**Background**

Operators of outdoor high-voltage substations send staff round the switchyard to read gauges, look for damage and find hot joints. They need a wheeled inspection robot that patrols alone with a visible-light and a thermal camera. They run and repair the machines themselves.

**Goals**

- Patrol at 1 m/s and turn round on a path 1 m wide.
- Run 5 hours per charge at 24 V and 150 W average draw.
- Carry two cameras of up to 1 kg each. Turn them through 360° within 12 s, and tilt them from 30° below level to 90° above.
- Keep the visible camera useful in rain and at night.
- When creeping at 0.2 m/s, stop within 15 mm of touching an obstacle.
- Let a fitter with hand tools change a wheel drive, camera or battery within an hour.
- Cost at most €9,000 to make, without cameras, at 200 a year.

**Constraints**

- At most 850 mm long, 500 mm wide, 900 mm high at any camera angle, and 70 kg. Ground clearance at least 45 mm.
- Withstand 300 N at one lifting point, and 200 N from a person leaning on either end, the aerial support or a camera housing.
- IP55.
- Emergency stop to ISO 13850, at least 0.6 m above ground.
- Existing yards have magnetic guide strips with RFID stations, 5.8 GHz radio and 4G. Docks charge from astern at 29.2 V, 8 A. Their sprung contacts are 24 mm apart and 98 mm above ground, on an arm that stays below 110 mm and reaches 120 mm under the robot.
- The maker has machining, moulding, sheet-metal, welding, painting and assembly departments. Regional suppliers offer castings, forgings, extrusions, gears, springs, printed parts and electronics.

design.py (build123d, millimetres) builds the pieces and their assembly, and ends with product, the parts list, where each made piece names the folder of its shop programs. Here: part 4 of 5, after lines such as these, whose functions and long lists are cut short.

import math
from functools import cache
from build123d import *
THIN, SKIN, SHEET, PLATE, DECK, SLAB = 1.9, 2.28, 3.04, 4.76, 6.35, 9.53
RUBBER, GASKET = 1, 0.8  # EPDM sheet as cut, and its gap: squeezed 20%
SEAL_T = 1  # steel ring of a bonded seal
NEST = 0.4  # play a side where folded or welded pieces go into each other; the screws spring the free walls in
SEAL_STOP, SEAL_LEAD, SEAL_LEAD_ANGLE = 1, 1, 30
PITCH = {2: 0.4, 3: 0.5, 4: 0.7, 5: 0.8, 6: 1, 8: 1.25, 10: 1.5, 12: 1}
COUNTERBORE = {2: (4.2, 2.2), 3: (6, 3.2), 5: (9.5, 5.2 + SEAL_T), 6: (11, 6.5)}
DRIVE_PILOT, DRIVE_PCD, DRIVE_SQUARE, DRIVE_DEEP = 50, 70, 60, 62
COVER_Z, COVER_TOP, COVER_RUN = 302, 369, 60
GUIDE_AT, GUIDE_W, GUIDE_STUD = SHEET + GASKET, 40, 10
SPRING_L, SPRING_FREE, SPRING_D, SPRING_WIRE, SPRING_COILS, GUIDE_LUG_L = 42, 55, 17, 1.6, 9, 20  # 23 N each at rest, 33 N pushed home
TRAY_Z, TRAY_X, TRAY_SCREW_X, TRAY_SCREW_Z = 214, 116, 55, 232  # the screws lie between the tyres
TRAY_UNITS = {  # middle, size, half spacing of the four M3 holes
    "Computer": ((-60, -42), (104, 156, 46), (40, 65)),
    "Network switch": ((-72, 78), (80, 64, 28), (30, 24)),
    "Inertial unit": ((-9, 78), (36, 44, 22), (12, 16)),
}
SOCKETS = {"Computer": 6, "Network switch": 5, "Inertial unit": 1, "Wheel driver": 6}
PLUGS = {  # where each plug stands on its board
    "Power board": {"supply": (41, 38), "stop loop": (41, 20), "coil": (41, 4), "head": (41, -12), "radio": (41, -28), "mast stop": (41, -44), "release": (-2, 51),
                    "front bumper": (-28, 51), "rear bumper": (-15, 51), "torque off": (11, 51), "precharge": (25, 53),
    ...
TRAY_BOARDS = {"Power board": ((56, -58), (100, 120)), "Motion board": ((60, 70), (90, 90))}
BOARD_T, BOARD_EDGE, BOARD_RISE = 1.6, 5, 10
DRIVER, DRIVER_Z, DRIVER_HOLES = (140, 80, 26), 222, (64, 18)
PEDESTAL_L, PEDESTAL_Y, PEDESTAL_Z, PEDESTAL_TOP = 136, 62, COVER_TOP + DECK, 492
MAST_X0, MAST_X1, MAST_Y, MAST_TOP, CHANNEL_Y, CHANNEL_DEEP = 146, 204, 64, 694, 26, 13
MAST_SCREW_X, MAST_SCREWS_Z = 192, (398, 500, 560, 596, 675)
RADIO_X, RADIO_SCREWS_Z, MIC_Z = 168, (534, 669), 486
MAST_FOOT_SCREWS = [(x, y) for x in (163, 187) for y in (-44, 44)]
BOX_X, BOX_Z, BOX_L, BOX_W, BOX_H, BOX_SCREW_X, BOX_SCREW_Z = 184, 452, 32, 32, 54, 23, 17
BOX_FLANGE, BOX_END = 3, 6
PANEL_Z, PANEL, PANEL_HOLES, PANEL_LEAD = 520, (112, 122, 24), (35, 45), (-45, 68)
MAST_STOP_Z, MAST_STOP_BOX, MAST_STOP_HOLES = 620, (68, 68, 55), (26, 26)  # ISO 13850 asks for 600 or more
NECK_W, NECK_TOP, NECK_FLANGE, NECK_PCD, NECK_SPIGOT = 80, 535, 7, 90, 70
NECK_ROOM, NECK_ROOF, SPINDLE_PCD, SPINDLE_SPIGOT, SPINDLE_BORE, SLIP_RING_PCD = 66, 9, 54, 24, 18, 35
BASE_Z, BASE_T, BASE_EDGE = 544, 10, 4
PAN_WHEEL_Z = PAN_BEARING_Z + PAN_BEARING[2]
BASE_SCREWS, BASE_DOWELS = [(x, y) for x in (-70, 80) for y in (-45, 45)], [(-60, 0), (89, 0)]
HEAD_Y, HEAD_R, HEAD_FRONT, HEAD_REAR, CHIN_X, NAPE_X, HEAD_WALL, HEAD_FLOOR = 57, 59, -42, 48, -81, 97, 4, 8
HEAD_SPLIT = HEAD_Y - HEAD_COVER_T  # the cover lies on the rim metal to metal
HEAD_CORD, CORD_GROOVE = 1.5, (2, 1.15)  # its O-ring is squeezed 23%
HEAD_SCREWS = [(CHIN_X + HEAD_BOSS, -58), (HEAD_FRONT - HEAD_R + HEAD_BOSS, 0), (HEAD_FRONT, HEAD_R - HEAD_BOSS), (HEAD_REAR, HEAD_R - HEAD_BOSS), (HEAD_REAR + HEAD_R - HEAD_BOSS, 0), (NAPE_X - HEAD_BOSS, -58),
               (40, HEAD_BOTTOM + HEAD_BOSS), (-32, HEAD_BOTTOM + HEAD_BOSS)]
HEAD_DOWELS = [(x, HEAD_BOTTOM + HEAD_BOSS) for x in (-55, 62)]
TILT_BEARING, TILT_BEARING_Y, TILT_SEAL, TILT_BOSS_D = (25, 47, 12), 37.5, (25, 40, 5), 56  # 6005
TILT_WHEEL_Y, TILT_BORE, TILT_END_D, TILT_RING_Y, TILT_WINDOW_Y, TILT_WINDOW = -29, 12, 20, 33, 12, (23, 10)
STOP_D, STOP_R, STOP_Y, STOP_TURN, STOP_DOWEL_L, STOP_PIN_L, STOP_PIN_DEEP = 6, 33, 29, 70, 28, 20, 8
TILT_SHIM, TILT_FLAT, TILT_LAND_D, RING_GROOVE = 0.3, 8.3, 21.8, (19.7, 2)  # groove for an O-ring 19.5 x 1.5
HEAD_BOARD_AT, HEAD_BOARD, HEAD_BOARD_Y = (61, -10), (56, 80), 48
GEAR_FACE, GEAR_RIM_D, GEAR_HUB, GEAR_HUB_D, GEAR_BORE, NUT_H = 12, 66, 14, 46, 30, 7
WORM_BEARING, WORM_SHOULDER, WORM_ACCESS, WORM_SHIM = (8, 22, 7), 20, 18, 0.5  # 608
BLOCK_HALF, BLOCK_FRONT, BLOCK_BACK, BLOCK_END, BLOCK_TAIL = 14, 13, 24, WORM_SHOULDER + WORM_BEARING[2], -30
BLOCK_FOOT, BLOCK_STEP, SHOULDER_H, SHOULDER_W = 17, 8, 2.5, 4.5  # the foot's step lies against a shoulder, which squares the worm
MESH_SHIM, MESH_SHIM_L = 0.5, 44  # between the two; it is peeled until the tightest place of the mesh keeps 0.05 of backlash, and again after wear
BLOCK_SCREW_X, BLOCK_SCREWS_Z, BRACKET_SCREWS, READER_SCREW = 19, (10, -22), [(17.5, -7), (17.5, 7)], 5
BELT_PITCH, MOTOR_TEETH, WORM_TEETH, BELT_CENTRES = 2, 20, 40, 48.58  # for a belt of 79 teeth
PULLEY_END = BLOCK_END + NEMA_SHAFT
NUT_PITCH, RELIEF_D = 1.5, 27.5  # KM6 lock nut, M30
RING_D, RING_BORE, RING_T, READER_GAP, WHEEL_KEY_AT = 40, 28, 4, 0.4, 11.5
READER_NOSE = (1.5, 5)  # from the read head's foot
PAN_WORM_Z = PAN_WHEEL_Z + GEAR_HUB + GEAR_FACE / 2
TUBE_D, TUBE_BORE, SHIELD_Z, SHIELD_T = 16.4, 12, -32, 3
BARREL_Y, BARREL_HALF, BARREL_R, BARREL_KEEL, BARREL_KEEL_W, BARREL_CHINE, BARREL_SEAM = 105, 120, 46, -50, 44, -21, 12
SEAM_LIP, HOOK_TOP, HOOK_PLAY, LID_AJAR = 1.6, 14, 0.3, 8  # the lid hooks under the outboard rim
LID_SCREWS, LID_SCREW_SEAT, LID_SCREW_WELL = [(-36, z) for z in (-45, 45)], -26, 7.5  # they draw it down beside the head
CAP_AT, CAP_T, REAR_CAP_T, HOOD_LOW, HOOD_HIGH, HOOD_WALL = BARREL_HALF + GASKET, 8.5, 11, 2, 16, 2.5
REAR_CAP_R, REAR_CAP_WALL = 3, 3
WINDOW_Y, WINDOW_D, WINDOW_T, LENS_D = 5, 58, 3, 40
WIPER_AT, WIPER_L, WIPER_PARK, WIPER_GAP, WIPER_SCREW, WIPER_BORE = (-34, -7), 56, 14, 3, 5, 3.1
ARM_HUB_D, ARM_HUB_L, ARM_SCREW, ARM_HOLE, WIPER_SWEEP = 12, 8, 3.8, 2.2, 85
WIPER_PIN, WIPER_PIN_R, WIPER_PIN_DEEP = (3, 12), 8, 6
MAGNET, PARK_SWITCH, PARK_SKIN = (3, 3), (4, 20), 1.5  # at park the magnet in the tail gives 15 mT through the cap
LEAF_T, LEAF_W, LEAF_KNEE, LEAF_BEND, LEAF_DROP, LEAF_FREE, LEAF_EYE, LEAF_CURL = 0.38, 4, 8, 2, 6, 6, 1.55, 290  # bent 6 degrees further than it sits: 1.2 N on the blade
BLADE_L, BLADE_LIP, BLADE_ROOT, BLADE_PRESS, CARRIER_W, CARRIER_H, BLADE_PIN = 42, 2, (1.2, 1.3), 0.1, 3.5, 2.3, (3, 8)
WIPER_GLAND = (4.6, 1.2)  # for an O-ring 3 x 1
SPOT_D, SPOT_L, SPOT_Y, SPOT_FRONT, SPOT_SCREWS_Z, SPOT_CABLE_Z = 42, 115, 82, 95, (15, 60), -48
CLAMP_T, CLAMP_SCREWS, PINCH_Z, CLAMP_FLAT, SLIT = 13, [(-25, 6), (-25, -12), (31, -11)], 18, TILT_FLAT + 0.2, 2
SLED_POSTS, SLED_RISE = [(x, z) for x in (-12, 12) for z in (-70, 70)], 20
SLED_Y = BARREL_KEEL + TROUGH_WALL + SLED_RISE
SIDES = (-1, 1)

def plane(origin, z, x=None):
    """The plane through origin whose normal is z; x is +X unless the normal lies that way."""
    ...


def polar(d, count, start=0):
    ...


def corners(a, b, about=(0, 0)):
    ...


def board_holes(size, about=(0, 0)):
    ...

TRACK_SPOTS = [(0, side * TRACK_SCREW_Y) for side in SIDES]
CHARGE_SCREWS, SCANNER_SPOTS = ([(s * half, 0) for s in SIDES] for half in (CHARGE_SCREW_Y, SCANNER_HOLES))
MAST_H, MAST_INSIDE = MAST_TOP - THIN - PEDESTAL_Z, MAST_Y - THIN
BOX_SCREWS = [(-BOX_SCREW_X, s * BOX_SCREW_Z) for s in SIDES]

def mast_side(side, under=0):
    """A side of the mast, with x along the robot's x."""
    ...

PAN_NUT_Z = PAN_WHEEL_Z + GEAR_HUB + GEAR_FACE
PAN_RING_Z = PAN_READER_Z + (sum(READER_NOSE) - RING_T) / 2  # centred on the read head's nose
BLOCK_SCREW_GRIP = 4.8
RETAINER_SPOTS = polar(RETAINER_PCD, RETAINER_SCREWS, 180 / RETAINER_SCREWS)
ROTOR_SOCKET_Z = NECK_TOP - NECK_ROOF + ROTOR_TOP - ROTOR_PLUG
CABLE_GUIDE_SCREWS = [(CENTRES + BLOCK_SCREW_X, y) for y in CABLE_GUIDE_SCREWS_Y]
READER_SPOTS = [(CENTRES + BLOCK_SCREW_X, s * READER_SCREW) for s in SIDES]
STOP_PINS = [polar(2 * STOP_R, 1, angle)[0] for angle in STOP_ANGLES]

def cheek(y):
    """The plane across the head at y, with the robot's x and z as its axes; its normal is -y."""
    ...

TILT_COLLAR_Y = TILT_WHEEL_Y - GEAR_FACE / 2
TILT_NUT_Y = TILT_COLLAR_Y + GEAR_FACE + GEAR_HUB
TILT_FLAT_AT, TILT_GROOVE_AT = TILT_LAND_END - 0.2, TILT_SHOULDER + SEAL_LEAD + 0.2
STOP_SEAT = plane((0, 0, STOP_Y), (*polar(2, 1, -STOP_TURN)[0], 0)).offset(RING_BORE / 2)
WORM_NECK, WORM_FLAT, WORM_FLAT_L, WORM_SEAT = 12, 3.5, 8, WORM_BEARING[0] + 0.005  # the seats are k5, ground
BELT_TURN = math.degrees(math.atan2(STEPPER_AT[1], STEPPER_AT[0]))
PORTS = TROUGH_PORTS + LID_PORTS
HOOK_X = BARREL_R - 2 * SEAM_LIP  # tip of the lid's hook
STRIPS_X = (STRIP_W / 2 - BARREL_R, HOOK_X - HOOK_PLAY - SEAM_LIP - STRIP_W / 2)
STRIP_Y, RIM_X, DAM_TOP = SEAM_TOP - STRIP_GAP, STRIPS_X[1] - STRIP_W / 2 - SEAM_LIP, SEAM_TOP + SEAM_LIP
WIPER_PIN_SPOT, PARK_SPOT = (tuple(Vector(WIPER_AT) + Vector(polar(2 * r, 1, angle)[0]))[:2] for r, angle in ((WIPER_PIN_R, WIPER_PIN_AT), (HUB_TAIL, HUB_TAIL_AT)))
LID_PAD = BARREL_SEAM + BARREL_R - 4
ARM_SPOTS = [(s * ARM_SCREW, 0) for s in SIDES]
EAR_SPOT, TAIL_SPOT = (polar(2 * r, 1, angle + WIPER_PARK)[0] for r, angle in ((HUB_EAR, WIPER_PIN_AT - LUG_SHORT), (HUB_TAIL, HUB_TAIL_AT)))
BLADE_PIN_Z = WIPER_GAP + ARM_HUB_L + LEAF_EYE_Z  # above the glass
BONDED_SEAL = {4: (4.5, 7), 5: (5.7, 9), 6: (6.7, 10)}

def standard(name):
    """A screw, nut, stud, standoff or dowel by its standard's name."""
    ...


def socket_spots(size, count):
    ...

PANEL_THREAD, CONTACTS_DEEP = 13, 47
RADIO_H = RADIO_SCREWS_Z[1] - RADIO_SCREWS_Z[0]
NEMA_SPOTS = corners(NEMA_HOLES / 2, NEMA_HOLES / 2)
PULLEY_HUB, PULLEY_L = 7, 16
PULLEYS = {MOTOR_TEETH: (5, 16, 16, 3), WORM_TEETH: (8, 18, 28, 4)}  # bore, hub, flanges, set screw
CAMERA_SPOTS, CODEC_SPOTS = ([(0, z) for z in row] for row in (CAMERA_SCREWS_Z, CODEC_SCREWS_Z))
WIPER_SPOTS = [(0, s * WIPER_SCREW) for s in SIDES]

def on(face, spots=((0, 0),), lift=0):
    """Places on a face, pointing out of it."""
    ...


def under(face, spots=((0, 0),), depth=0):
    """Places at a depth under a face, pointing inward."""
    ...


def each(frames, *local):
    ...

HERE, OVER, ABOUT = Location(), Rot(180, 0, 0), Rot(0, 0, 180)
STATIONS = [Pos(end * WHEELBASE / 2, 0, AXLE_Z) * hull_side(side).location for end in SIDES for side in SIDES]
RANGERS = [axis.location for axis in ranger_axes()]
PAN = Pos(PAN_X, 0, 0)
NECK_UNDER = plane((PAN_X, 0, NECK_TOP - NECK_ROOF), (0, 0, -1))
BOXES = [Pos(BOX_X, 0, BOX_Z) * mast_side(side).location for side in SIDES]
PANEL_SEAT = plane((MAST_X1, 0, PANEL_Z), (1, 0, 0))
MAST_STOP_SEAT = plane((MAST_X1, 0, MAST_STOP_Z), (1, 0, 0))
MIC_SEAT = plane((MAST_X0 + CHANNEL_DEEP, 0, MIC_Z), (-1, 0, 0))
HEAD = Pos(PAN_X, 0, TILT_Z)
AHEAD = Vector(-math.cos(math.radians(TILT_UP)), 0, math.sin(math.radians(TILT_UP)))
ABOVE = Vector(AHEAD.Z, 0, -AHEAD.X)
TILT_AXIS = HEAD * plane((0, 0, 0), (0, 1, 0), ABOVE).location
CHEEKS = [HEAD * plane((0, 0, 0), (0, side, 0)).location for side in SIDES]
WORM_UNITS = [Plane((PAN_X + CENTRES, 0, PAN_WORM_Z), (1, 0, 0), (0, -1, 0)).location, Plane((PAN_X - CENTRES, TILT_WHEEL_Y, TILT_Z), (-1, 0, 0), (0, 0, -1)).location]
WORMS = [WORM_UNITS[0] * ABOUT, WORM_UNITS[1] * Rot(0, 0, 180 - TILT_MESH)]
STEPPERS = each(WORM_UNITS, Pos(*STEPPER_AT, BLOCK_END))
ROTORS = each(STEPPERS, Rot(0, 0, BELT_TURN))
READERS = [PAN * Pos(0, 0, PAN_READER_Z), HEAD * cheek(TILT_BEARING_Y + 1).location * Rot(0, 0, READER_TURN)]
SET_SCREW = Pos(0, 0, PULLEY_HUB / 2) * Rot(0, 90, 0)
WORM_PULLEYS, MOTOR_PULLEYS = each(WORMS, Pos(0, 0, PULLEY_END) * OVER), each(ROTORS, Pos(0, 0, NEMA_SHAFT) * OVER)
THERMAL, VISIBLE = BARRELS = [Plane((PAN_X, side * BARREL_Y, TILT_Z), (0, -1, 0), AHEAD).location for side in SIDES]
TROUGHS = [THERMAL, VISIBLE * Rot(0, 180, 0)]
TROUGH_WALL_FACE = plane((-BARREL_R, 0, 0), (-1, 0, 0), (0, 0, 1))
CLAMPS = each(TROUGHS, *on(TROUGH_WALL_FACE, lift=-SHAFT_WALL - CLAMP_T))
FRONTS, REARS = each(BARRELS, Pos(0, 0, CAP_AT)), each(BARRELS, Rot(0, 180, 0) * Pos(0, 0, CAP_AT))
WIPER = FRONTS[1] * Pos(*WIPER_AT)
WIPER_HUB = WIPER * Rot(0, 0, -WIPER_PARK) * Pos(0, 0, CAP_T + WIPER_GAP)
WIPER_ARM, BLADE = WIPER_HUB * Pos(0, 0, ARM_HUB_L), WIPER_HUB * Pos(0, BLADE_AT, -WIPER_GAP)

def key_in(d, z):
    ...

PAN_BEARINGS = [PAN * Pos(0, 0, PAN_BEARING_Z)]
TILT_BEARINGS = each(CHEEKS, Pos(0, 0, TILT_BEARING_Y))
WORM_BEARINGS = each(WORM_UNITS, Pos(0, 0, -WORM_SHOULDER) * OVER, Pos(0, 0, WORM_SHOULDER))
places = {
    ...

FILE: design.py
    "Mast screw": under(HERE, MAST_FOOT_SCREWS, SHEET - COVER_TOP),
    "Back screw": [at for side in SIDES for at in on(mast_side(side), [(MAST_SCREW_X, -side * z) for z in MAST_SCREWS_Z])],
    "Back nut": [at for side in SIDES for at in under(mast_side(side), [(MAST_SCREW_X, -side * z) for z in MAST_SCREWS_Z], 2 * THIN + NEST)],
    "Radio": [Pos(RADIO_X, 0, RADIO_SCREWS_Z[0])],
    "Radio screw": [at for side in SIDES for at in on(mast_side(side), [(RADIO_X, -side * z) for z in RADIO_SCREWS_Z])],
    "Panel aerial": on(PANEL_SEAT), "Aerial screw": under(PANEL_SEAT, corners(*PANEL_HOLES), THIN),
    "Mast stop box": on(MAST_STOP_SEAT), "Mast stop": on(MAST_STOP_SEAT, lift=MAST_STOP_BOX[2]),
    "Mast stop screw": under(MAST_STOP_SEAT, corners(*MAST_STOP_HOLES), THIN),
    "Aerial box": BOXES, "Box screw": each(BOXES, *on(HERE, BOX_SCREWS, BOX_FLANGE)), "Box nut": each(BOXES, *under(HERE, BOX_SCREWS, THIN)),
    "Stub aerial": on(HERE, [(BOX_X, side * (MAST_Y + BOX_W / 2)) for side in SIDES], BOX_Z + BOX_H / 2),
    "Box plug": under(HERE, [(BOX_X, side * (MAST_Y + BOX_W / 2)) for side in SIDES], BOX_H / 2 - BOX_Z),
    "Microphone": on(MIC_SEAT), "Microphone nut": under(MIC_SEAT, depth=THIN),

    "Neck": [PAN * Pos(0, 0, PEDESTAL_TOP)],
    "Neck screw": on(PAN, polar(NECK_PCD, 4), PEDESTAL_TOP + NECK_FLANGE),
    "Spindle": [PAN * Pos(0, 0, NECK_TOP)],
    "Spindle screw": on(NECK_UNDER, polar(SPINDLE_PCD, 4, 45)),
    "Slip ring": under(NECK_UNDER), "Slip ring rotor": under(NECK_UNDER),
    "Slip ring screw": on(NECK_UNDER, polar(SLIP_RING_PCD, 3), 2.5),
    "Head base": [PAN * Pos(0, 0, BASE_Z)],
    "Pan seal": [PAN * Pos(0, 0, BASE_Z + SEAL_STOP)],
    "Pan bearing inner": PAN_BEARINGS, "Pan bearing outer": PAN_BEARINGS,
    "Bearing retainer": [PAN * Pos(0, 0, PAN_WHEEL_Z)], "Retainer screw": on(PAN, RETAINER_SPOTS, PAN_WHEEL_Z + PLATE),
    "Cable guide": [HEAD], "Cable guide screw": on(HEAD, CABLE_GUIDE_SCREWS, SHIELD_Z + SHIELD_T - COUNTERBORE[3][1]), "Rotor socket": [PAN * Pos(0, 0, ROTOR_SOCKET_Z)],
    "Wheel key": [PAN * key_in(GEAR_BORE, PAN_WHEEL_Z + WHEEL_KEY_AT), TILT_AXIS * key_in(GEAR_BORE, TILT_COLLAR_Y + WHEEL_KEY_AT)],
    "Worm wheel": [PAN * Pos(0, 0, PAN_WORM_Z), TILT_AXIS * Pos(0, 0, TILT_WHEEL_Y) * OVER],
    "Lock nut": [PAN * Pos(0, 0, PAN_NUT_Z), TILT_AXIS * Pos(0, 0, TILT_NUT_Y)],
    "Encoder ring": [PAN * Pos(0, 0, PAN_RING_Z), TILT_AXIS * Pos(0, 0, TILT_RING_Y)],
    "Encoder reader": READERS, "Reader screw": each(READERS, *on(HERE, READER_SPOTS, READER_NOSE[1])),
    "Worm block": WORM_UNITS, "Worm": WORMS, "Worm bearing inner": WORM_BEARINGS, "Worm bearing outer": WORM_BEARINGS,
    "Block screw": each(WORM_UNITS, *on(cheek(-BLOCK_FOOT - BLOCK_SCREW_GRIP), [(BLOCK_SCREW_X, z) for z in BLOCK_SCREWS_Z])),
    "Worm shim": each(WORM_UNITS, Pos(0, 0, -BLOCK_END - WORM_SHIM)),
    "Mesh shim": each(WORM_UNITS, plane((BLOCK_STEP - MESH_SHIM, SHOULDER_H / 2 - BLOCK_FOOT, BLOCK_TAIL + MESH_SHIM_L / 2 + 2), (1, 0, 0), (0, 0, 1)).location),
    "Motor bracket": each(WORM_UNITS, Pos(0, 0, BLOCK_END)),
    "Bracket screw": each(WORM_UNITS, *on(HERE, BRACKET_SCREWS, BLOCK_END + PLATE)),
    "Stepper": STEPPERS, "Stepper shaft": ROTORS, "Stepper screw": each(STEPPERS, *on(HERE, NEMA_SPOTS, PLATE)),
    "Worm pulley": WORM_PULLEYS, "Motor pulley": MOTOR_PULLEYS,
    "Worm set screw": each(WORM_PULLEYS, SET_SCREW * Pos(0, 0, WORM_FLAT + 5)),
    "Motor set screw": each(MOTOR_PULLEYS, SET_SCREW * Pos(0, 0, 2 + 5)),
    "Belt": each(WORM_UNITS, Rot(0, 0, BELT_TURN) * Pos(0, 0, PULLEY_END - (PULLEY_HUB + PULLEY_L) / 2)),
    "Head shell": [HEAD], "Head cover": [HEAD],
    "Head gasket": [HEAD * cheek(HEAD_SPLIT + CORD_GROOVE[1] / 2).location],
    "Base dowel": on(PAN, BASE_DOWELS, BASE_Z + BASE_T - 5.5),
    "Stop pin": on(HEAD * cheek(TILT_BEARING_Y + 1 + STOP_PIN_DEEP).location, STOP_PINS),
    "Stop dowel": [TILT_AXIS * STOP_SEAT.offset(TILT_BORE / 2 + 1 - RING_BORE / 2).location],
    "Shaft grommet": [TILT_AXIS * plane((RING_BORE / 2, 0, TILT_WINDOW_Y), (1, 0, 0), (0, 0, 1)).location],
    "Base screw": under(PAN, BASE_SCREWS, -BASE_Z - COUNTERBORE[5][1]),
    "Head screw": on(CHEEKS[1], [(x, -z) for x, z in HEAD_SCREWS], HEAD_Y),
    "Head dowel": on(CHEEKS[1], [(x, -z) for x, z in HEAD_DOWELS], HEAD_SPLIT - 6.5),
    "Head board": on(HEAD * cheek(HEAD_BOARD_Y).location, [HEAD_BOARD_AT]),
    "Head board screw": on(HEAD * cheek(HEAD_BOARD_Y).location, board_holes(HEAD_BOARD, HEAD_BOARD_AT), BOARD_T),
    "Tilt shaft": [TILT_AXIS], "Tilt bearing inner": TILT_BEARINGS, "Tilt bearing outer": TILT_BEARINGS,
    "Tilt seal": each(CHEEKS, Pos(0, 0, TILT_BEARING_Y + TILT_BEARING[2] + SEAL_STOP + TILT_SEAL[2]) * OVER),
    "Tilt shim": [TILT_AXIS * Pos(0, 0, TILT_BEARING_Y - TILT_SHIM)],
    "Barrel O-ring": [TILT_AXIS * Pos(0, 0, s * (TILT_GROOVE_AT + RING_GROOVE[1] / 2)) for s in SIDES],

    "Barrel trough": TROUGHS, "Barrel lid": TROUGHS[:1], "Lamp lid": TROUGHS[1:], "Tilt clamp": CLAMPS,
    "Lid screw": each(TROUGHS, *on(cheek(LID_SCREW_SEAT), LID_SCREWS)),
    "Clamp screw": each(TROUGHS, *on(TROUGH_WALL_FACE, CLAMP_SCREWS)),
    "Pinch screw": each(CLAMPS, plane((PINCH_Z, 14, CLAMP_T / 2), (0, 1, 0)).location),
    "Seam strip": each(TROUGHS, *[plane((x, STRIP_Y, 0), (0, 1, 0)).location for x in STRIPS_X]),
    "Camera sled": each(BARRELS, cheek(SLED_Y).location),
    "Sled post": each(BARRELS, *on(cheek(SLED_Y), SLED_POSTS)),
    "Sled screw": each(BARRELS, *on(cheek(BARREL_KEEL), SLED_POSTS)),
    "Camera screw": each(BARRELS, *on(cheek(SLED_Y), CAMERA_SPOTS + CODEC_SPOTS, THIN)),
    "Thermal camera": [THERMAL], "Zoom camera": [VISIBLE], "Video codec": BARRELS,
    "Heater": each(BARRELS, *on(cheek(SLED_Y), lift=THIN)),
    "Cap gasket": each(FRONTS + REARS, Pos(0, 0, -GASKET)),
    "Front cap": FRONTS[:1], "Wiper cap": FRONTS[1:], "Rear cap": REARS,
    "Desiccant": each(REARS, Pos(0, 4, REAR_CAP_T - REAR_CAP_WALL - 6)),
    "Cap screw": each(FRONTS + REARS, *on(HERE, PORTS, CAP_T - COUNTERBORE[3][1])),
    "Window bezel": on(FRONTS[0], [(0, WINDOW_Y)], CAP_T - WINDOW_T),
    "Germanium window": on(FRONTS[0], [(0, WINDOW_Y)], CAP_T - WINDOW_T + 1),
    "Glass window": on(FRONTS[1], [(0, WINDOW_Y)], CAP_T - WINDOW_T),
    "Wiper motor": [WIPER], "Wiper shaft": [WIPER * Rot(0, 0, -WIPER_PARK)], "Wiper hub": [WIPER_HUB],
    "Wiper arm": [WIPER_ARM], "Arm screw": on(WIPER_ARM, ARM_SPOTS, LEAF_T),
    "Wiper stop": on(FRONTS[1], [WIPER_PIN_SPOT], CAP_T - WIPER_PIN_DEEP),
    "Park magnet": on(WIPER_HUB, [TAIL_SPOT]), "Park switch": under(FRONTS[1], [PARK_SPOT], PARK_SKIN - CAP_T),
    "Wiper O-ring": [WIPER * Pos(0, 0, WIPER_GLAND[1] / 2)],
    "Wiper screw": on(WIPER, WIPER_SPOTS, CAP_T - COUNTERBORE[2][1]),
    "Arm set screw": [WIPER_HUB * cheek(-ARM_HUB_D / 2).location * Pos(0, ARM_HUB_L / 2)],
    "Blade carrier": [BLADE], "Wiper blade": [BLADE * Plane.XZ.location],
    "Blade pin": [BLADE * plane((-BLADE_PIN[1] / 2, 0, BLADE_PIN_Z), (1, 0, 0)).location],
    "Lamp saddle": [VISIBLE], "Spot lamp": [VISIBLE * Pos(0, SPOT_Y, SPOT_FRONT)], "Spot lens": [VISIBLE * Pos(0, SPOT_Y, SPOT_FRONT - 3)],
    "Lamp gland": [VISIBLE * plane((0, BARREL_SEAM + BARREL_R, SPOT_CABLE_Z), (0, 1, 0)).location],
    "Lamp screw": each([VISIBLE], *on(cheek(LID_PAD), [(0, z) for z in SPOT_SCREWS_Z])),
}

# These screws pass an outer wall, and stand on bonded seals
SEALED = {
    4: ["Tray screw", "Clip screw", "Lamp screw", "Lid screw"],
    5: ["Housing screw", "Cover screw", "Handle screw", "Mast screw", "Spindle screw", "Base screw", "Block screw"],
    6: ["Plate screw", "Neck screw"],
}
SEAL_UNDER = {}
for size, screws in SEALED.items():
    seats = {f"{name}-{k + 1}": at for name in screws for k, at in enumerate(places[name])}
    places |= {f"M{size} seal {part}": list(seats.values()) for part in ("ring", "lip")}
    places |= {name: each(places[name], Pos(0, 0, SEAL_T)) for name in screws}
    SEAL_UNDER |= {screw: [f"M{size} seal {part}-{k + 1}" for part in ("ring", "lip")] for k, screw in enumerate(seats)}

FASTENERS = {
    "ISO4762 M2x6": ["Arm screw"],
    "ISO4762 M2x10": ["Wiper screw"],
    "ISO4762 M2x12": ["Switch screw"],
    "ISO4762 M3x6": ["Board screw", "Head board screw", "Camera screw"],
    "ISO4762 M3x8": ["Stepper screw"],
    "ISO4762 M3x12": ["Cap screw", "Cable guide screw"],
    "ISO4762 M4x16": ["Lamp screw"],
    "ISO4762 M4x55": ["Lid screw"],
    "ISO4762 M5x10": ["Slip ring screw"],
    "ISO4762 M5x12": ["Base screw"],
    "ISO4762 M5x16": ["Spindle screw", "Block screw"],
    "ISO4762 M5x20": ["Mast screw"],
    "ISO4762 M5x30": ["Housing screw", "Pinch screw"],
    "ISO4762 M6x16": ["Wheel screw", "Pedestal screw"],
    "ISO4762 M6x20": ["Neck screw"],
    "ISO7380 M3x6": ["Back screw"],
    "ISO7380 M3x8": ["Unit screw", "Radio screw", "Box screw"],
    "ISO7380 M3x12": ["Pod screw"],
    "ISO7380 M4x10": ["Tray screw", "Scanner screw", "Aerial screw", "Mast stop screw", "Bracket screw"],
    "ISO7380 M4x12": ["Bead screw", "Guide screw", "Clip screw", "Charge screw", "Track screw"],
    "ISO7380 M5x10": ["Stop screw"],
    "ISO7380 M5x12": ["Cover screw", "Handle screw"],
    "ISO7380 M6x12": ["Plate screw"],
    "ISO10642 M3x10": ["Sled screw", "Reader screw"],
    "ISO10642 M3x12": ["Retainer screw"],
    "ISO10642 M4x12": ["Head screw"],
    "ISO10642 M4x16": ["Clamp screw"],
    "ISO10642 M6x16": ["Hub screw"],
    "ISO4026 M3x5": ["Motor set screw", "Arm set screw"],
    "ISO4026 M4x5": ["Worm set screw"],
    "ISO4026 M8x6": ["Box plug"],
    "ISO4032 M6": ["Contact nut"],
    "ISO10511 M4": ["Clip nut", "Driver nut", "Contactor nut"],
    "ISO10511 M6": ["Strap nut"],
    "CLINCH M3": ["Back nut", "Box nut"],
    "CLINCH M4": ["Tray nut"],
    "CLINCH M5": ["Mast nut"],
    "CLINCH M6": ["Deck nut", "Neck nut"],
    "STUD M4x18": ["Contactor stud"],
    "STUD M4x35": ["Driver stud"],
    "STUD M6x15": ["Strap stud"],
    "STANDOFF M3x10": ["Board standoff"],
    "STANDOFF M3x20": ["Sled post"],
    "ISO2338 3x10": ["Head dowel", "Base dowel"],
    "ISO2338 {}x{}".format(*BLADE_PIN): ["Blade pin"],
    "ISO2338 {}x{}".format(*WIPER_PIN): ["Wiper stop"],
}
SIZE_OF = {name: size for size, names in FASTENERS.items() for name in names}


def placed(name, piece=None):
    """Every copy of a piece, each at its place; fasteners come from their standard."""
    piece = piece or standard(SIZE_OF[name])
    return [at * piece for at in places[name]]


# ---------------------------------------------------------------- parts list
SHEET_ALLOY, BAR_ALLOY, SECTION_ALLOY, CAST_ALLOY = "aluminium 5052-H32", "aluminium 6061-T6", "aluminium 6063-T6", "aluminium A356"
BLACK, BLUE, PALE, GREY, SILVER, BRIGHT = "#17171b paint", "#22407c paint", "#c4c8c2 paint", "#8f9394 paint", "#b9bcc0 paint", "aluminium"

MADE = [  # material, finish, pieces
    (SHEET_ALLOY, BLACK, ["Tub", "Nose", "Tail", "Apron", "Bead ring", "Rear bulkhead", "Pod lid", "Mast front", "Mast back", "Mast cap", "Mast foot", "Apron rim"]),
    (SHEET_ALLOY, BLUE, ["Cover frame", "Front skirt", "Rear skirt", "Front top", "Rear top", "Front bulkhead", "Handle doubler", "Lid", "Lid end"]),
    (SHEET_ALLOY, PALE, ["Front deck", "Pedestal front", "Pedestal back", "Pedestal side", "Pedestal shoulder", "Pedestal top"]),
    (SHEET_ALLOY, GREY, ["Rear deck"]),
    (SHEET_ALLOY, BRIGHT, ["Battery strap", "Tray", "Camera sled"]),
    (BAR_ALLOY, BLACK, ["Guide lug", "Aerial box", "Pod"]),
    (BAR_ALLOY, "#17171b anodised", ["Axle housing", "Window bezel", "Wiper hub", "Blade carrier"]),
    (BAR_ALLOY, BLUE, ["Cover lug", "Lid seat", "Ranger cup"]),
    (BAR_ALLOY, PALE, ["Neck", "Head base", "Head cover", "Front cap", "Wiper cap", "Rear cap", "Lamp saddle"]),
    (BAR_ALLOY, SILVER, ["Deck post"]),
    (BAR_ALLOY, BRIGHT, ["Motor plate", "Motor bracket", "Worm block", "Tilt clamp", "Bearing retainer"]),
    (SECTION_ALLOY, PALE, ["Barrel trough", "Barrel lid", "Lamp lid"]),
    (CAST_ALLOY, PALE, ["Head shell"]),
    (CAST_ALLOY, "polished aluminium", ["Wheel"]),
    ("steel C45", "zinc steel", ["Axle", "Hub"]),
    ("case-hardening steel 16MnCr5", "steel", ["Worm"]),
    ("stainless steel 303", "stainless steel", ["Guide rod", "Spindle", "Tilt shaft", "Hub washer"]),
    ("stainless steel 304", "polished stainless steel", ["Handle"]),
    ("stainless steel 304", "stainless steel", ["Bumper spring"]),
    ("stainless spring steel 301", "blackened steel", ["Wiper arm"]),
    ("copper", "nickel", ["Charge contact"]),
    ("acetal (POM)", "black plastic", ["Guide block", "Charge block"]),
    ("PA12", "black plastic", ["Cable guide"]),
    ("rubber EPDM", "black rubber", ["Bumper bar", "Cap gasket", "Guide gasket", "Scanner gasket", "Track gasket", "Charge gasket", "Knob washer", "Wiper blade"]),
    ("foam", "black foam", ["Battery pad", "Hull gasket", "Lid gasket", "Seam strip"]),
    ("FR4", "green", ["Power board", "Motion board", "Head board"]),
]
FOLDER = {name: name.lower().replace(" ", "_") for _, _, names in MADE for name in names} | {"Front bulkhead": "bulkhead", "Rear bulkhead": "bulkhead"}
MATERIAL = {name: material for material, _, names in MADE for name in names}


def threads(m, face, spots, depth, male=False, pitch=None):
    """Threads that start on a face and run into it."""
    point = lambda spot, z: [round(v, 3) for v in face.from_local_coords((*spot, z))]
    return [{"male": male, "d": m, "pitch": pitch or PITCH[m], "from": point(spot, 0), "to": point(spot, -depth)} for spot in spots]


def foot_threads(m, spots, depth=None):
    return threads(m, plane((0, 0, 0), (0, 0, -1)), [(x, -y) for x, y in spots], depth or 2.5 * m)


def stud(m, length, pitch=None):
    return threads(m, Plane.XY, [(0, 0)], length, True, pitch)


def nut_thread(m, height, pitch):
    return threads(m, Plane.XY.offset(height), [(0, 0)], height, False, pitch)


def pulley_thread(teeth):
    bore, hub, _, screw = PULLEYS[teeth]
    return threads(screw, plane((hub / 2, 0, PULLEY_HUB / 2), (1, 0, 0)), [(0, 0)], (hub - bore) / 2)


GEARMOTOR = "brushless gear motor 60 mm, 24 V 150 W 3000 rpm, 40:1 right-angle hollow-shaft reducer, with spring brake, hand release and 1000-line encoder"
STEPPER = "hybrid stepper motor 42 mm with keyed socket, 24 V 1.5 A, 0.42 N m"
WIPER_DRIVE = "planetary gear motor 16 mm, 12 V 3 W, 0.3 N m at 30 rpm, with Hall encoder"
SLIP_RING = "capsule slip ring 22 mm, 18 ways of 2 A, with Ethernet pairs and a keyed plug on its rotor"
PAN_ROLLERS = "crossed roller bearing 40 x 65 x 10, preloaded, sealed"
DOWEL_PIN, HARDENED = "hardened dowel pin {} m6 x {}, steel, ISO 8734", ("hardened steel, 60 HRC", "ground steel")
MICROSWITCH = "sealed microswitch 20 x 10 x 6.4, pin plunger, 24 V 3 A"
STOP, MAIN = "emergency stop button 22 mm, 30 mm head, twist release, 2 NC, 24 V 6 A, IP65", "selector switch 22 mm, 2 positions, 2 NO, 24 V 10 A, IP65"
MAST_STOP = "emergency stop button in a yellow box 68 x 68 x 55, 30 mm head, twist release, 2 NC, 24 V 6 A, M4 inserts and sealed cable entry in its back, IP65"
MARKER, SPOT = "LED panel lamp M12, 12 V 0.3 W, IP67", "LED spot lamp 12 V 6 W, IP66"

PLASTIC, STEEL, EPDM, CASED = ("ABS", "black plastic"), ("steel C45", "steel"), ("rubber EPDM", "black rubber"), (BAR_ALLOY, "black anodised aluminium")

BOUGHT = {  # as sold, (material, finish), grams, threads
    "Tyre": ("foam-filled tyre 260 x 70, road tread, for a 178 rim", ("rubber", "#1d1d1f rubber"), 1500),
    "Reducer": (GEARMOTOR, (CAST_ALLOY, BRIGHT), 760, threads(5, Plane.XY, polar(DRIVE_PCD, 4, 45), 12)),
    "Reducer shaft": (GEARMOTOR, STEEL, 230),
    "Wheel motor": (GEARMOTOR, CASED, 1150),
    "Wheel brake": (GEARMOTOR, CASED, 580),
    "Axle circlip": ("bore circlip DIN 472 42 x 1.75, groove 44.5 x 1.85", ("spring steel", "blackened steel"), 5.4),
    "Axle seal": ("rotary shaft seal 20 x 35 x 7, type AS, nbr", ("rubber NBR", "black rubber"), 8),
    "Tilt seal": ("rotary shaft seal 25 x 40 x 5, type AS, nbr", ("rubber NBR", "black rubber"), 7),
    "Pan seal": ("rotary shaft seal 45 x 58 x 7, type AS, nbr", ("rubber NBR", "black rubber"), 13),
    "Drive key": ("parallel key DIN6885 A 5 x 5 x 20, steel C45", STEEL, 3.7),
    "Hub key": ("parallel key DIN6885 A 5 x 5 x 16, steel C45", STEEL, 2.9),
    "Wheel key": ("parallel key DIN6885 A 5 x 5 x 16, steel C45", STEEL, 2.9),
    "Worm shim": ("shim ring 15 x 21 x 0.5, steel, DIN 988", STEEL, 0.7),  # both shims are picked in steps of 0.05 to take up the end play
    "Tilt shim": ("shim ring 25 x 31 x 0.3, steel", STEEL, 0.6),
    "Mesh shim": ("laminated peel shim 44 x 2.5 x 0.5, brass, layers of 0.025", ("brass C260", "brass"), 0.5),
    "Pan grommet": ("open EPDM grommet, hole 50, bore 44, panel 3", EPDM, 6),
    "Mast grommet": ("sealing grommet for a 25 mm hole, 3 mm panel, gripping four cables, IP67", EPDM, 5),
    "Pod grommet": ("open EPDM grommet, hole 16, bore 12, panel 2", EPDM, 1),
    "Lead grommet": ("open EPDM grommet, hole 8, bore 5, panel 2", EPDM, 0.3),
    "Shaft grommet": ("oval EPDM grommet, slot 23 x 10", EPDM, 0.7),
    "Head gasket": ("O-ring 208 x 1.5, EPDM", EPDM, 1.4),
    "Stop washer": ("penny washer 5.3 x 40 x 1.5, stainless", ("stainless steel 304", "stainless steel"), 15),
    "Pan bearing inner": (PAN_ROLLERS, ("bearing steel 100Cr6", "steel"), 45),
    "Pan bearing outer": (PAN_ROLLERS, ("bearing steel 100Cr6", "steel"), 105),
    "Worm wheel": ("throated bronze worm wheel, module 1.25, 50 teeth, for one right-hand start at 40 centres, 20 N m, bore 30 with keyway", ("phosphor bronze", "phosphor bronze"), 360),
    "Lock nut": ("shaft lock nut KM6, M30 x 1.5", STEEL, 43, nut_thread(GEAR_BORE, NUT_H, NUT_PITCH)),
    "Stop dowel": (DOWEL_PIN.format(STOP_D, STOP_DOWEL_L), HARDENED, 6.2),
    "Stop pin": (DOWEL_PIN.format(STOP_D, STOP_PIN_L), HARDENED, 4.4),
    "Bumper switch": (MICROSWITCH, PLASTIC, 2),
    "Switch plunger": (MICROSWITCH, PLASTIC, 0.05),
    "Lamp gland": ("miniature cable gland M8, for a 3 mm cable, IP68", ("brass C360", "nickel"), 6, stud(8, 6)),
    "Wheel driver": ("two-channel brushless servo driver 24 V, 2 x 15 A peak, CAN, with 12 V 1 W logic supply, safe torque off input, brake outputs and a brake release input", CASED, 420),
    "Laser scanner": ("2D laser scanner 270 degrees, 10 m, 12 V 2 W, Ethernet, IP65", PLASTIC, 130, foot_threads(4, SCANNER_SPOTS, 9)),
    "Track sensor": ("magnetic track sensor with RFID reader, 12 V 1 W, CAN, IP67", PLASTIC, 170, foot_threads(4, TRACK_SPOTS)),
    "Release button": ("push button 16 mm, momentary, 1 NO, 24 V 3 A, IP67", ("stainless steel 304", "stainless steel"), 18, stud(16, PANEL_THREAD, 1)),
    "Stop button": (STOP, ("PA6", "#c0281e plastic"), 28, stud(22, PANEL_THREAD, 1.5)),
    "Stop contacts": (STOP, ("PA6", "grey plastic"), 28),
    "Main switch": (MAIN, PLASTIC, 25, stud(22, PANEL_THREAD, 1.5)),
    "Main contacts": (MAIN, ("PA6", "grey plastic"), 28),
    "Breather": ("membrane breather plug M12 x 1, IP67", PLASTIC, 3, stud(12, PANEL_THREAD)),
    "Breather nut": ("panel nut M12 x 1", ("brass C360", "nickel"), 2, nut_thread(12, 2.5, 1)),
    "Panel nut": ("panel nut M22 x 1.5", PLASTIC, 2, nut_thread(22, 5, 1.5)),
    "Charge socket": ("sealed panel socket M16 with screw cap, 2 poles, 10 A, IP67", PLASTIC, 14, stud(16, PANEL_THREAD, 1)),
    "Socket nut": ("panel nut M16 x 1", ("brass C360", "nickel"), 3, nut_thread(16, 3, 1)),
    "Contactor": ("DC contactor 24 V 50 A with NC mirror contact, coil 24 V 2 W", PLASTIC, 190),
    "Battery": ("LiFePO4 battery pack 25.6 V 40 Ah, with two handles, protection board (BMS) and thermistor, enable input, charge counter and charger detection on CAN, "
                "outputs fused 40 A and 10 A, charge port with 10 A fuse and blocking diode", ("ABS", "#2d5fa8 plastic"), 11000),
    "Computer": ("fanless box computer with four digital outputs, 12 V 20 W", CASED, 1100, foot_threads(3, corners(*TRAY_UNITS["Computer"][2]))),
    "Network switch": ("Ethernet switch, 5 ports, 12 V 2 W", CASED, 170, foot_threads(3, corners(*TRAY_UNITS["Network switch"][2]))),
    "Inertial unit": ("inertial measurement unit, 9 axes, 12 V 0.5 W, CAN", CASED, 55, foot_threads(3, corners(*TRAY_UNITS["Inertial unit"][2]))),
    "Lid knob": ("star knob 22 with stud M5 x 10", ("PA6", "black plastic"), 8, stud(5, 10)),
    "Ranger": ("sealed ultrasonic range sensor 40 kHz, 5 V 0.05 W", PLASTIC, 10),
    "Cable clip": ("nylon cable clip 6 mm, for M4", ("PA6", "black plastic"), 1),
    "Weather probe": ("temperature and humidity probe M8, 5 V 0.01 W", ("stainless steel 304", "stainless steel"), 12, stud(8, 8)),
    "Marker lamp": (MARKER, ("brass C360", "#2b2f33 paint"), 10, stud(12, 14)),
    "Marker lens": (MARKER, ("PC", "#f6f3d8 plastic"), 1),
    "Status lamp": ("LED indicator 3 mm with resistor and lead, 12 V 0.1 W, IP67", ("PC", "#4a5058 plastic"), 0.2),
    "Radio": ("outdoor wireless bridge 5.8 GHz, two aerials in diversity, with 4G modem, 12 V 6 W, IP67", CASED, 350, [t for s in SIDES for t in threads(3, plane((0, s * (MAST_INSIDE - NEST), 0), (0, s, 0)), [(0, 0), (0, -s * RADIO_H)], 8)]),
    "Panel aerial": ("wide-beam panel aerial 4G, 4 dBi", ("ASA", "#c9ccc8 plastic"), 260, foot_threads(4, corners(*PANEL_HOLES))),
    "Mast stop box": (MAST_STOP, ("PC", "#e5b51a plastic"), 130, foot_threads(4, corners(*MAST_STOP_HOLES))),
    "Mast stop": (MAST_STOP, ("PA6", "#c0281e plastic"), 30),
    "Stub aerial": ("omnidirectional stub aerial 5.8 GHz, 3 dBi, M8 stud", PLASTIC, 9, stud(8, 8)),
    "Microphone": ("weatherproof microphone M12, 12 V 0.1 W", ("stainless steel 304", "stainless steel"), 25, stud(12, PANEL_THREAD)),
    "Microphone nut": ("panel nut M12 x 1", ("brass C360", "nickel"), 2, nut_thread(12, 2.5, 1)),
    "Slip ring": (SLIP_RING, PLASTIC, 30),
    "Slip ring rotor": (SLIP_RING, PLASTIC, 8),
    "Rotor socket": ("keyed round socket 13 mm, 18 ways of 2 A, with leads", PLASTIC, 3),
    "Encoder ring": ("magnetic encoder ring 28 x 40 x 4, absolute", ("stainless steel 420", "blackened steel"), 19),
    "Encoder reader": ("magnetic ring encoder read head, 5 V 0.2 W, SSI", PLASTIC, 8),
    "Stepper": (STEPPER, ("steel DC01", "blackened steel"), 272, threads(3, Plane.XY, NEMA_SPOTS, 4.5)),
    "Stepper shaft": (STEPPER, STEEL, 4.5),
    "Worm pulley": ("timing pulley GT2, 40 teeth, 6 mm belt, bore 8", (BAR_ALLOY, BRIGHT), 15, pulley_thread(WORM_TEETH)),
    "Motor pulley": ("timing pulley GT2, 20 teeth, 6 mm belt, bore 5", (BAR_ALLOY, BRIGHT), 6, pulley_thread(MOTOR_TEETH)),
    "Belt": ("timing belt round-tooth 2 mm, 6 wide, endless, 158 long, 79 teeth", ("rubber CR", "black rubber"), 1.3),
    "Thermal camera": ("thermal camera core 640 x 480 with 25 mm lens, 12 V 2 W", CASED, 330, threads(3, cheek(SLED_Y), CAMERA_SPOTS, 6)),
    "Zoom camera": ("30x zoom block camera 1080p, 12 V 4 W", CASED, 380, threads(3, cheek(SLED_Y), CAMERA_SPOTS, 6)),
    "Video codec": ("network video encoder with two Ethernet ports and a terminal strip, 12 V 2 W", CASED, 150, threads(3, cheek(SLED_Y), CODEC_SPOTS, 6)),
    "Heater": ("self-regulating PTC demister pad 12 V 3 W with thermostat and thermal fuse", ("silicone", "#b5532a rubber"), 6),
    "Desiccant": ("silica gel sachet 10 g", ("fabric", "white fabric"), 10),
    "Germanium window": ("germanium window 40 x 2, hard-carbon coated", ("glass", "#23282e paint"), 13),
    "Glass window": ("toughened glass window 58 x 3", ("glass", "clear"), 20),
    "Wiper motor": (WIPER_DRIVE, STEEL, 48, threads(2, Plane.XY, WIPER_SPOTS, 4.5)),
    "Wiper shaft": (WIPER_DRIVE, STEEL, 1.3),
    "Park switch": ("Hall switch 4 x 20, closes at 5 mT, 12 V 0.05 W, open collector", ("stainless steel 304", "stainless steel"), 1.5),
    "Spot lamp": (SPOT, (BAR_ALLOY, "#a9adb0 paint"), 240, threads(4, cheek(1 - SPOT_D / 2), [(0, z - SPOT_FRONT) for z in SPOT_SCREWS_Z], 10)),
    "Spot lens": (SPOT, ("glass", "clear"), 5),
}
for size, (inside, outside) in BONDED_SEAL.items():
    sold = f"bonded seal M{size}, {inside} x {outside} x {SEAL_T}, stainless and nitrile"
    BOUGHT |= {f"M{size} seal ring": (sold, ("stainless steel 304", "blackened steel"), round(0.035 * size, 2)), f"M{size} seal lip": (sold, ("rubber NBR", "black rubber"), 0.02)}
BEARINGS = {"Axle": "BEARING 6004", "Tilt": "BEARING 6005", "Worm": "BEARING 608"}  # all with two seals
STOCKED = {"Barrel O-ring": "ORING 19.5x1.5", "Wiper O-ring": "ORING 3x1", "Contact O-ring": "ORING 6x1.5", "Park magnet": "MAGNET {}x{}".format(*MAGNET)}
ON_BLACK = ["Plate screw", "Guide screw", "Tray screw", "Cover screw", "Bead screw", "Driver stud", "Contactor stud", "Strap stud"]  # blackened stainless
PLANNED = {"Guide rod": threads(GUIDE_STUD, Plane.XY.offset(-2.5), [(0, 0)], 13.5, True), "Guide lug": nut_thread(GUIDE_STUD, GUIDE_LUG_L, PITCH[GUIDE_STUD])}


def parts_list():
    pieces = {name: {"folder": FOLDER[name], "material": material, "finish": finish} for material, finish, names in MADE for name in names}
    for name, planned in PLANNED.items():
        pieces[name]["threads"] = planned
    for name, (sold, (material, finish), grams, *tapping) in BOUGHT.items():
        pieces[name] = {"bought": sold, "material": material, "finish": finish, "grams": grams} | ({"threads": tapping[0]} if tapping else {})
    pieces |= {name: {"bought": size, "material": "stainless steel 304", "finish": "blackened steel" if name in ON_BLACK else "stainless steel"} for name, size in SIZE_OF.items()}
    pieces |= {f"{name} bearing {ring}": {"bought": size} for name, size in BEARINGS.items() for ring in ("inner", "outer")}
    pieces |= {name: {"bought": size} for name, size in STOCKED.items()}
    pieces["Spot lamp"]["inside"] = "#23282e paint"
    for name in ("Belt", "Axle circlip", "Wiper arm"):
        pieces[name]["flexible"] = True
    return pieces


def every(*names):
    return [f"{name}-{k + 1}" for name in names for k in range(len(places[name]))]


def share(k, units, *names):
    """The copies that belong to the k-th of so many like units, counted from 0."""
    return [copy for name in names for copy in every(name)[k * len(places[name]) // units:(k + 1) * len(places[name]) // units]]


def with_seals(copies):
    return copies + [part for copy in copies for part in SEAL_UNDER.get(copy, ())]


def paired(first, second, how):
    """Joins each copy of the first piece to its copy of the second."""
    a, b = every(first), every(second)
    return [[copy, b[k * len(b) // len(a)], how] for k, copy in enumerate(a)]


# ---------------------------------------------------------------- order of assembly
UP, DOWN, FORE, AFT, LEFT, RIGHT = (Vector(v) for v in ((0, 0, 1), (0, 0, -1), (-1, 0, 0), (1, 0, 0), (0, -1, 0), (0, 1, 0)))


def numbers(vector):
    return [round(v, 4) + 0 for v in vector]


def place_of(copy):
    name, k = copy.rsplit("-", 1)
    return places[name][int(k) - 1]


def put(copies, *moves):
    """One step; the moves lead from the place outward."""
    step = {"put": [copies] if isinstance(copies, str) else copies}
    if len(moves) == 1:
        return [step | {"from": numbers(moves[0].normalized()), "travel": round(moves[0].length, 1)}]
    return [step | ({"path": [numbers(move) for move in moves]} if moves else {})]


def fit(copies, travel=40, *then):
    """Each copy comes in along its own axis, after its seal; those that point the same way make one step."""
    ways = {}
    for copy in copies:
        ways.setdefault(tuple(numbers(Plane(place_of(copy)).z_dir)), []).append(copy)
    batches = lambda alike: [SEAL_UNDER[copy] for copy in alike if copy in SEAL_UNDER] + [alike]
    return [step for way, alike in ways.items() for batch in batches(alike) for step in put(batch, Vector(way) * travel, *then)]


def group(name, *runs):
    return [{"group": name, "steps": [step for run in runs for step in run]}]


def bearing(name, k, move):
    return put([f"{name} bearing inner-{k}", f"{name} bearing outer-{k}"], move)


def hull_steps():
    steps = put("Tub-1") + put("Nose-1", FORE * 80) + put("Tail-1", AFT * 30) + fit(every("Driver stud", "Contactor stud", "Strap stud"), -40)
    for k in range(4):
        steps += group(f"guide {k + 1}", put(share(k, 4, "Guide block")), fit(share(k, 4, "Guide gasket"), -20), fit(share(k, 4, "Bumper switch", "Switch plunger")), fit(share(k, 4, "Switch screw")))
        steps += put(f"@guide {k + 1}", (AFT if k < 2 else FORE) * 40, UP * 220)
    steps += fit(every("Guide screw"))
    for k, way in enumerate((FORE, AFT)):
        mine = lambda name: share(k, 2, name)
        steps += group(f"bumper {k + 1}", put(mine("Apron")), put(mine("Guide lug") + mine("Apron rim"), DOWN * 40),
                       put(mine("Bumper bar"), DOWN * 40), fit(mine("Guide rod"), 100), fit(mine("Bumper spring"), 100))
        steps += put(f"@bumper {k + 1}", way * 120)
    steps += fit(every("Stop washer"), 10, UP * 200) + fit(every("Stop screw"), 20, UP * 200)
    steps += put("Scanner gasket-1", DOWN * 70) + put("Laser scanner-1", FORE * 2, DOWN * 70) + fit(every("Scanner screw"), 20, UP * 220)
    steps += fit(every("Track gasket")) + fit(every("Track sensor")) + fit(every("Track screw"), 240)
    steps += group("charge block", put("Charge block-1"), fit(every("Contact O-ring")), fit(every("Charge contact")), *[fit(share(k, 2, "Contact nut")) for k in range(2)])
    steps += put("Charge gasket-1", AFT * 5, DOWN * 60) + put("@charge block", AFT * 150) + fit(every("Charge screw"), 35, UP * 230)
    steps += fit(every("Contactor"), 40, UP * 180) + fit(every("Contactor nut"), 80, UP * 160)
    steps += fit(every("Wheel driver"), 34, UP * 140) + fit(every("Driver nut"), 10, UP * 110)
    steps += fit(every("Stop button", "Main switch", "Charge socket", "Release button", "Breather"), 80) + fit(every("Panel nut", "Socket nut", "Breather nut"), 25, UP * 130)
    steps += fit(every("Stop contacts", "Main contacts"), -10, UP * 80)
    steps += fit(every("Motor plate"), -70, UP * 230) + fit(every("Plate screw"))
    for k, station in enumerate(STATIONS):
        mine, out = lambda *names: share(k, 4, *names), Plane(station).z_dir
        steps += put(mine("Reducer", "Reducer shaft", "Wheel motor", "Wheel brake"), out * -5, Vector(-station.position.X / 2, 0, 0), UP * 220)
        steps += group(f"axle {k + 1}", put(mine("Axle")), bearing("Axle", 2 * k + 1, out * -60), bearing("Axle", 2 * k + 2, out * 60), put(mine("Axle housing"), out * 90),
                       put(mine("Axle circlip"), out * -50), put(mine("Axle seal"), out * 40), fit(mine("Drive key", "Hub key"), 50))
        steps += put(f"@axle {k + 1}", out * 130) + fit(mine("Housing screw"), 70)
    steps += put("Battery pad-1", UP * 250) + put("Battery-1", UP * 250) + put("Battery pad-2", UP * 130)
    steps += put("Battery strap-1", UP * 250) + fit(every("Strap nut"), 250)
    steps += group("tray", put("Tray-1"), fit(every("Tray nut"), 10, UP * 30), fit(every("Board standoff"), -20), fit(every(*TRAY_UNITS)), fit(every("Unit screw")), fit(every(*TRAY_BOARDS)), fit(every("Board screw")))
    return steps + put("@tray", UP * 120) + fit(every("Tray screw"))


def worm_steps(k, name):
    mine, unit = lambda *names: share(k, 2, *names), Plane(WORM_UNITS[k])
    along = unit.z_dir
    return group(
        name,
        group(f"{name} worm", put(mine("Worm")), bearing("Worm", 2 * k + 1, along * -20), bearing("Worm", 2 * k + 2, along * 40)),
        put(mine("Worm block")), put(mine("Worm shim"), along * 70), put(f"@{name} worm", along * 70),
        [] if k else fit(mine("Encoder reader")) + fit(mine("Reader screw")),
        put(mine("Motor bracket"), along * 40), fit(mine("Bracket screw")),
        put(mine("Stepper", "Stepper shaft"), along * -30, unit.y_dir * 50), fit(mine("Stepper screw")),
        put(mine("Worm pulley"), along * 30), put(mine("Motor pulley"), along * 30), fit(mine("Worm set screw", "Motor set screw"), 15),
        [{"put": mine("Belt"), "in_place": "wound"}])  # the endless belt goes on together with the pulleys


def wiper_steps():
    return group(
        "wiper",
        put("Wiper hub-1"), fit(["Park magnet-1"], -10), fit(["Arm set screw-1"], 10), fit(["Wiper arm-1"], 20), fit(every("Arm screw"), 20),
        group("blade", put("Blade carrier-1"), put("Wiper blade-1", AHEAD * -10)), put("@blade", AHEAD * -20), fit(["Blade pin-1"], 20))


def swing_shut(k, lid):
    """The lid is hooked under the trough's ledge while it stands ajar, and swung down onto its strips."""
    trough = Plane(TROUGHS[k])
    hinge = {"at": numbers(trough.from_local_coords((HOOK_X, HOOK_TOP, 0))), "axis": numbers(trough.z_dir), "angle": -LID_AJAR}
    return [put(lid, trough.x_dir * 3, ABOVE * 90)[0] | {"turn": hinge}]


def barrel_steps(k, name):
    mine, side = lambda *names: share(k, 2, *names), (LEFT, RIGHT)[k]
    camera, lid, cap = (("Thermal camera-1", "Barrel lid-1", "Front cap-1"), ("Zoom camera-1", "Lamp lid-1", "Wiper cap-1"))[k]
    steps = group(f"{name} sled", put(mine("Camera sled")), fit(mine("Sled post"), -30), put([camera, *mine("Video codec")], ABOVE * 80), fit(mine("Camera screw")), fit(mine("Heater")))
    steps += group(name, put(mine("Barrel trough")), put(mine("Tilt clamp"), side * 5, ABOVE * 60), fit(mine("Clamp screw")), put(f"@{name} sled", ABOVE * 90), fit(mine("Sled screw")))
    steps += put(mine("Tilt seal"), side * 40) + put(mine("Barrel O-ring"), side * 30) + put(f"@{name}", side * 60) + fit(mine("Pinch screw"), 70) + fit(mine("Seam strip"), 60)
    if k:
        steps += group("lamp lid", put(lid), put("Lamp saddle-1", ABOVE * 30), put(every("Spot lamp", "Spot lens"), ABOVE * 50), fit(every("Lamp screw"), 60), fit(["Lamp gland-1"])) + swing_shut(k, "@lamp lid")
        steps += group("wiper cap", put(cap), fit(["Glass window-1"]), fit(["Wiper stop-1"]), fit(["Park switch-1"]), fit(["Wiper O-ring-1"], -10), put(every("Wiper motor", "Wiper shaft"), AHEAD * -40), fit(every("Wiper screw")),
                       wiper_steps(), put("@wiper", AHEAD * 40))
    else:
        steps += swing_shut(k, lid) + group("window cap", put(cap), fit(["Window bezel-1"]), fit(["Germanium window-1"]))
    steps += fit(mine("Lid screw"), 70) + group(f"{name} rear cap", put(mine("Rear cap")), fit(mine("Desiccant"), -30)) + fit([f"Cap gasket-{k + 1}", f"Cap gasket-{k + 3}"])
    steps += put("@wiper cap" if k else "@window cap", AHEAD * 90) + put(f"@{name} rear cap", AHEAD * -60)
    return steps + fit(share(k, 4, "Cap screw") + share(k + 2, 4, "Cap screw"))


def head_steps():
    tilt_shaft = group("tilt shaft", put("Tilt shaft-1"), fit(["Wheel key-2"]), put("Worm wheel-2", RIGHT * 130), put("Lock nut-2", RIGHT * 110), put("Encoder ring-2", RIGHT * 60), put("Tilt shim-1", RIGHT * 60),
                       fit(["Stop dowel-1"]), fit(["Shaft grommet-1"]))
    shell = group("shell", put("Head shell-1"), put("Mesh shim-2", RIGHT * 130), bearing("Tilt", 1, RIGHT * 120), tilt_shaft, put("@tilt shaft", RIGHT * 150),
                  worm_steps(1, "tilt drive"), put("@tilt drive", FORE * 3.5, RIGHT * 130), fit(share(1, 2, "Block screw")))
    cover = group("head cover", put("Head cover-1"), bearing("Tilt", 2, LEFT * 30), fit(["Encoder reader-2"]), fit(share(1, 2, "Reader screw")),
                  fit(every("Stop pin")), fit(["Head board-1"]), fit(every("Head board screw")), put("Head gasket-1", LEFT * 40))
    return group(
        "head",
        put("Head base-1"), put("Pan seal-1", UP * 60), bearing("Pan", 1, UP * 50), fit(["Bearing retainer-1"]), fit(every("Retainer screw")), fit(every("Base dowel")), put("Mesh shim-1", UP * 20),
        group("spindle", put("Spindle-1"), fit(["Wheel key-1"])), put("@spindle", DOWN * 90),
        put("Worm wheel-1", UP * 50), put("Lock nut-1", UP * 30), put("Encoder ring-1", UP * 20),
        worm_steps(0, "pan drive"), put("@pan drive", AFT * 90), fit(share(0, 2, "Block screw"), 60),
        group("cable guide", put("Cable guide-1"), put("Rotor socket-1", DOWN * 30)), put("@cable guide", UP * 130), fit(every("Cable guide screw")),
        shell, put("@shell", UP * 150), fit(every("Base screw")), fit(every("Head dowel")),
        cover, put("@head cover", RIGHT * 60), fit(every("Head screw")),
        barrel_steps(0, "thermal barrel"), barrel_steps(1, "visible barrel"))


def pedestal_steps():
    return group(
        "pedestal",
        put("Front deck-1"), fit(every("Deck nut")), put(every("Pedestal side"), UP * 140), put(every("Pedestal shoulder"), UP * 40), put("Pedestal front-1", FORE * 70), put("Pedestal back-1", AFT * 30),
        group("pedestal top", put("Pedestal top-1"), fit(every("Neck nut"))), put("@pedestal top", UP * 30),
        [step for k in range(4) for step in fit(share(k, 4, "Marker lamp", "Marker lens"), 80)], fit(every("Status lamp"), 80),
        put("Neck-1", UP * 60), fit(every("Neck screw"), 60), head_steps(), put("@head", UP * 60),
        fit(every("Spindle screw"), 200), fit(every("Slip ring", "Slip ring rotor"), -200), fit(every("Slip ring screw"), 200))


def mast_steps():
    return group(
        "mast",
        put("Mast front-1"), fit(every("Box nut"), 10, AFT * 60), group("mast foot", put("Mast foot-1"), fit(every("Mast nut"))), put("@mast foot", DOWN * 30), put("Mast cap-1", UP * 20),
        fit(["Microphone-1"], 50), fit(["Microphone nut-1"], 60), put("Radio-1", AFT * 60), fit(every("Radio screw")), fit(every("Lead grommet")[:2], 20),
        fit(every("Aerial box")), fit(every("Box screw"), 50), fit(every("Stub aerial"), 250), fit(every("Box plug"), 90),
        group("mast back", put("Mast back-1"), fit(every("Back nut"), 10, FORE * 30), fit(["Lead grommet-3"], 20), fit(["Panel aerial-1"]), fit(every("Aerial screw")),
              put(every("Mast stop box", "Mast stop"), AFT * 40), fit(every("Mast stop screw"))), put("@mast back", AFT * 40), fit(every("Back screw"), 60))


FRONT_CUPS, REAR_CUPS = ([cup for cup in every("Ranger cup") if place_of(cup).position.X * end > 0] for end in SIDES)


def cover_steps():
    rangers = [step for k in range(len(RANGERS)) for step in fit([f"Ranger-{k + 1}"], -14, DOWN * 90)]
    return group(
        "cover",
        put("Cover frame-1"), put(every("Cover lug"), DOWN * 30), put(every("Front bulkhead", "Rear bulkhead", "Deck post", "Lid seat"), UP * 80),
        group("front skirt", put("Front skirt-1"), put(FRONT_CUPS, DOWN * 70), fit(every("Handle doubler")[::2], 20)), put("@front skirt", UP * 80),
        group("rear skirt", put("Rear skirt-1"), put(REAR_CUPS, DOWN * 70), fit(every("Handle doubler")[1::2], 20)), put("@rear skirt", UP * 80),
        put(every("Front top", "Rear top"), UP * 30), put("Pod-1", UP * 70), put("Pod lid-1", UP * 20), fit(every("Pod screw")), fit(["Weather probe-1"]),
        fit(every("Pan grommet", "Mast grommet"), 20), fit(["Pod grommet-1"], -25, DOWN * 60),
        put("Hull gasket-1", DOWN * 40), put("Lid gasket-1", UP * 70), rangers, fit(every("Handle"), 50), fit(every("Handle screw"), 70),
        fit(every("Clip screw")), fit(every("Cable clip"), 15, DOWN * 90), fit(every("Clip nut"), 15, DOWN * 90),
        put("Rear deck-1", UP * 60), mast_steps(), put("@mast", UP * 60), fit(every("Mast screw"), 110),
        pedestal_steps(), put("@pedestal", UP * 400), fit(every("Pedestal screw"), 110))


def assembly_order():
    steps = hull_steps() + cover_steps() + put("@cover", UP * 60) + fit(every("Cover screw"))
    steps += group("lid", put("Lid-1"), put(every("Lid end"), DOWN * 50)) + put("@lid", UP * 40, LEFT * 330) + fit(every("Knob washer")) + fit(every("Lid knob"))
    for k, station in enumerate(STATIONS):
        mine, out = lambda name: share(k, 4, name), Plane(station).z_dir
        steps += put(mine("Hub"), out * 40) + fit(mine("Hub washer")) + fit(mine("Hub screw"))
        steps += group(f"wheel {k + 1}", put(mine("Wheel")), put(mine("Tyre"), out * -80), fit(mine("Bead ring")), fit(mine("Bead screw")))
        steps += put(f"@wheel {k + 1}", out * 90) + fit(mine("Wheel screw"))
    return steps


# ---------------------------------------------------------------- wiring
# The harness is tied to the tray's flanges and to the cover's clips; ties and lugs are left off
# Every lead from the cover ends in a keyed plug under the lid: these are pulled, with the main switch off, before the cover is lifted for a new battery
RED, DARK, DATA, SIGNAL = "#b3261e rubber", "black rubber", "#2f63b5 rubber", "#77797c rubber"
UNDER_TRAY, OVER_TRAY, PLUG_H = TRAY_Z - 6.5, 282, 7


def end(frame, point, way=(0, 0, 1)):
    """A cable's end on a unit: its place, and the way the cable leaves."""
    face = Plane(frame)
    return face.from_local_coords(point), face.from_local_coords(way) - face.origin


def socket(name, k, copy=0):
    size = TRAY_UNITS[name][1] if name in TRAY_UNITS else DRIVER
    return end(places[name][copy], (*socket_spots(size, SOCKETS[name])[k], size[2] - 3))


def plug(board, name, aside=0):
    x, y = PLUGS[board][name]
    return end(places[board][0], (x, y + aside, BOARD_T + PLUG_H))


def within(frame, *points):
    return [Plane(frame).from_local_coords(p) for p in points]


def cable(d, finish, start, *way, on="frame", then=None):
    """From one end over way points, some with a heading, to the other; with then = (k, body), the points from the k-th on ride on that body."""
    *points, (last, leaving) = way
    through = [[numbers(p[0]), numbers(p[1].normalized())] if len(tuple(p)) == 2 else [numbers(Vector(p))] for p in (start, *points, (last, -leaving))]
    return {"d": d, "finish": finish, "through": [[then[1] if then and k >= then[0] else on, *p] for k, p in enumerate(through)]}
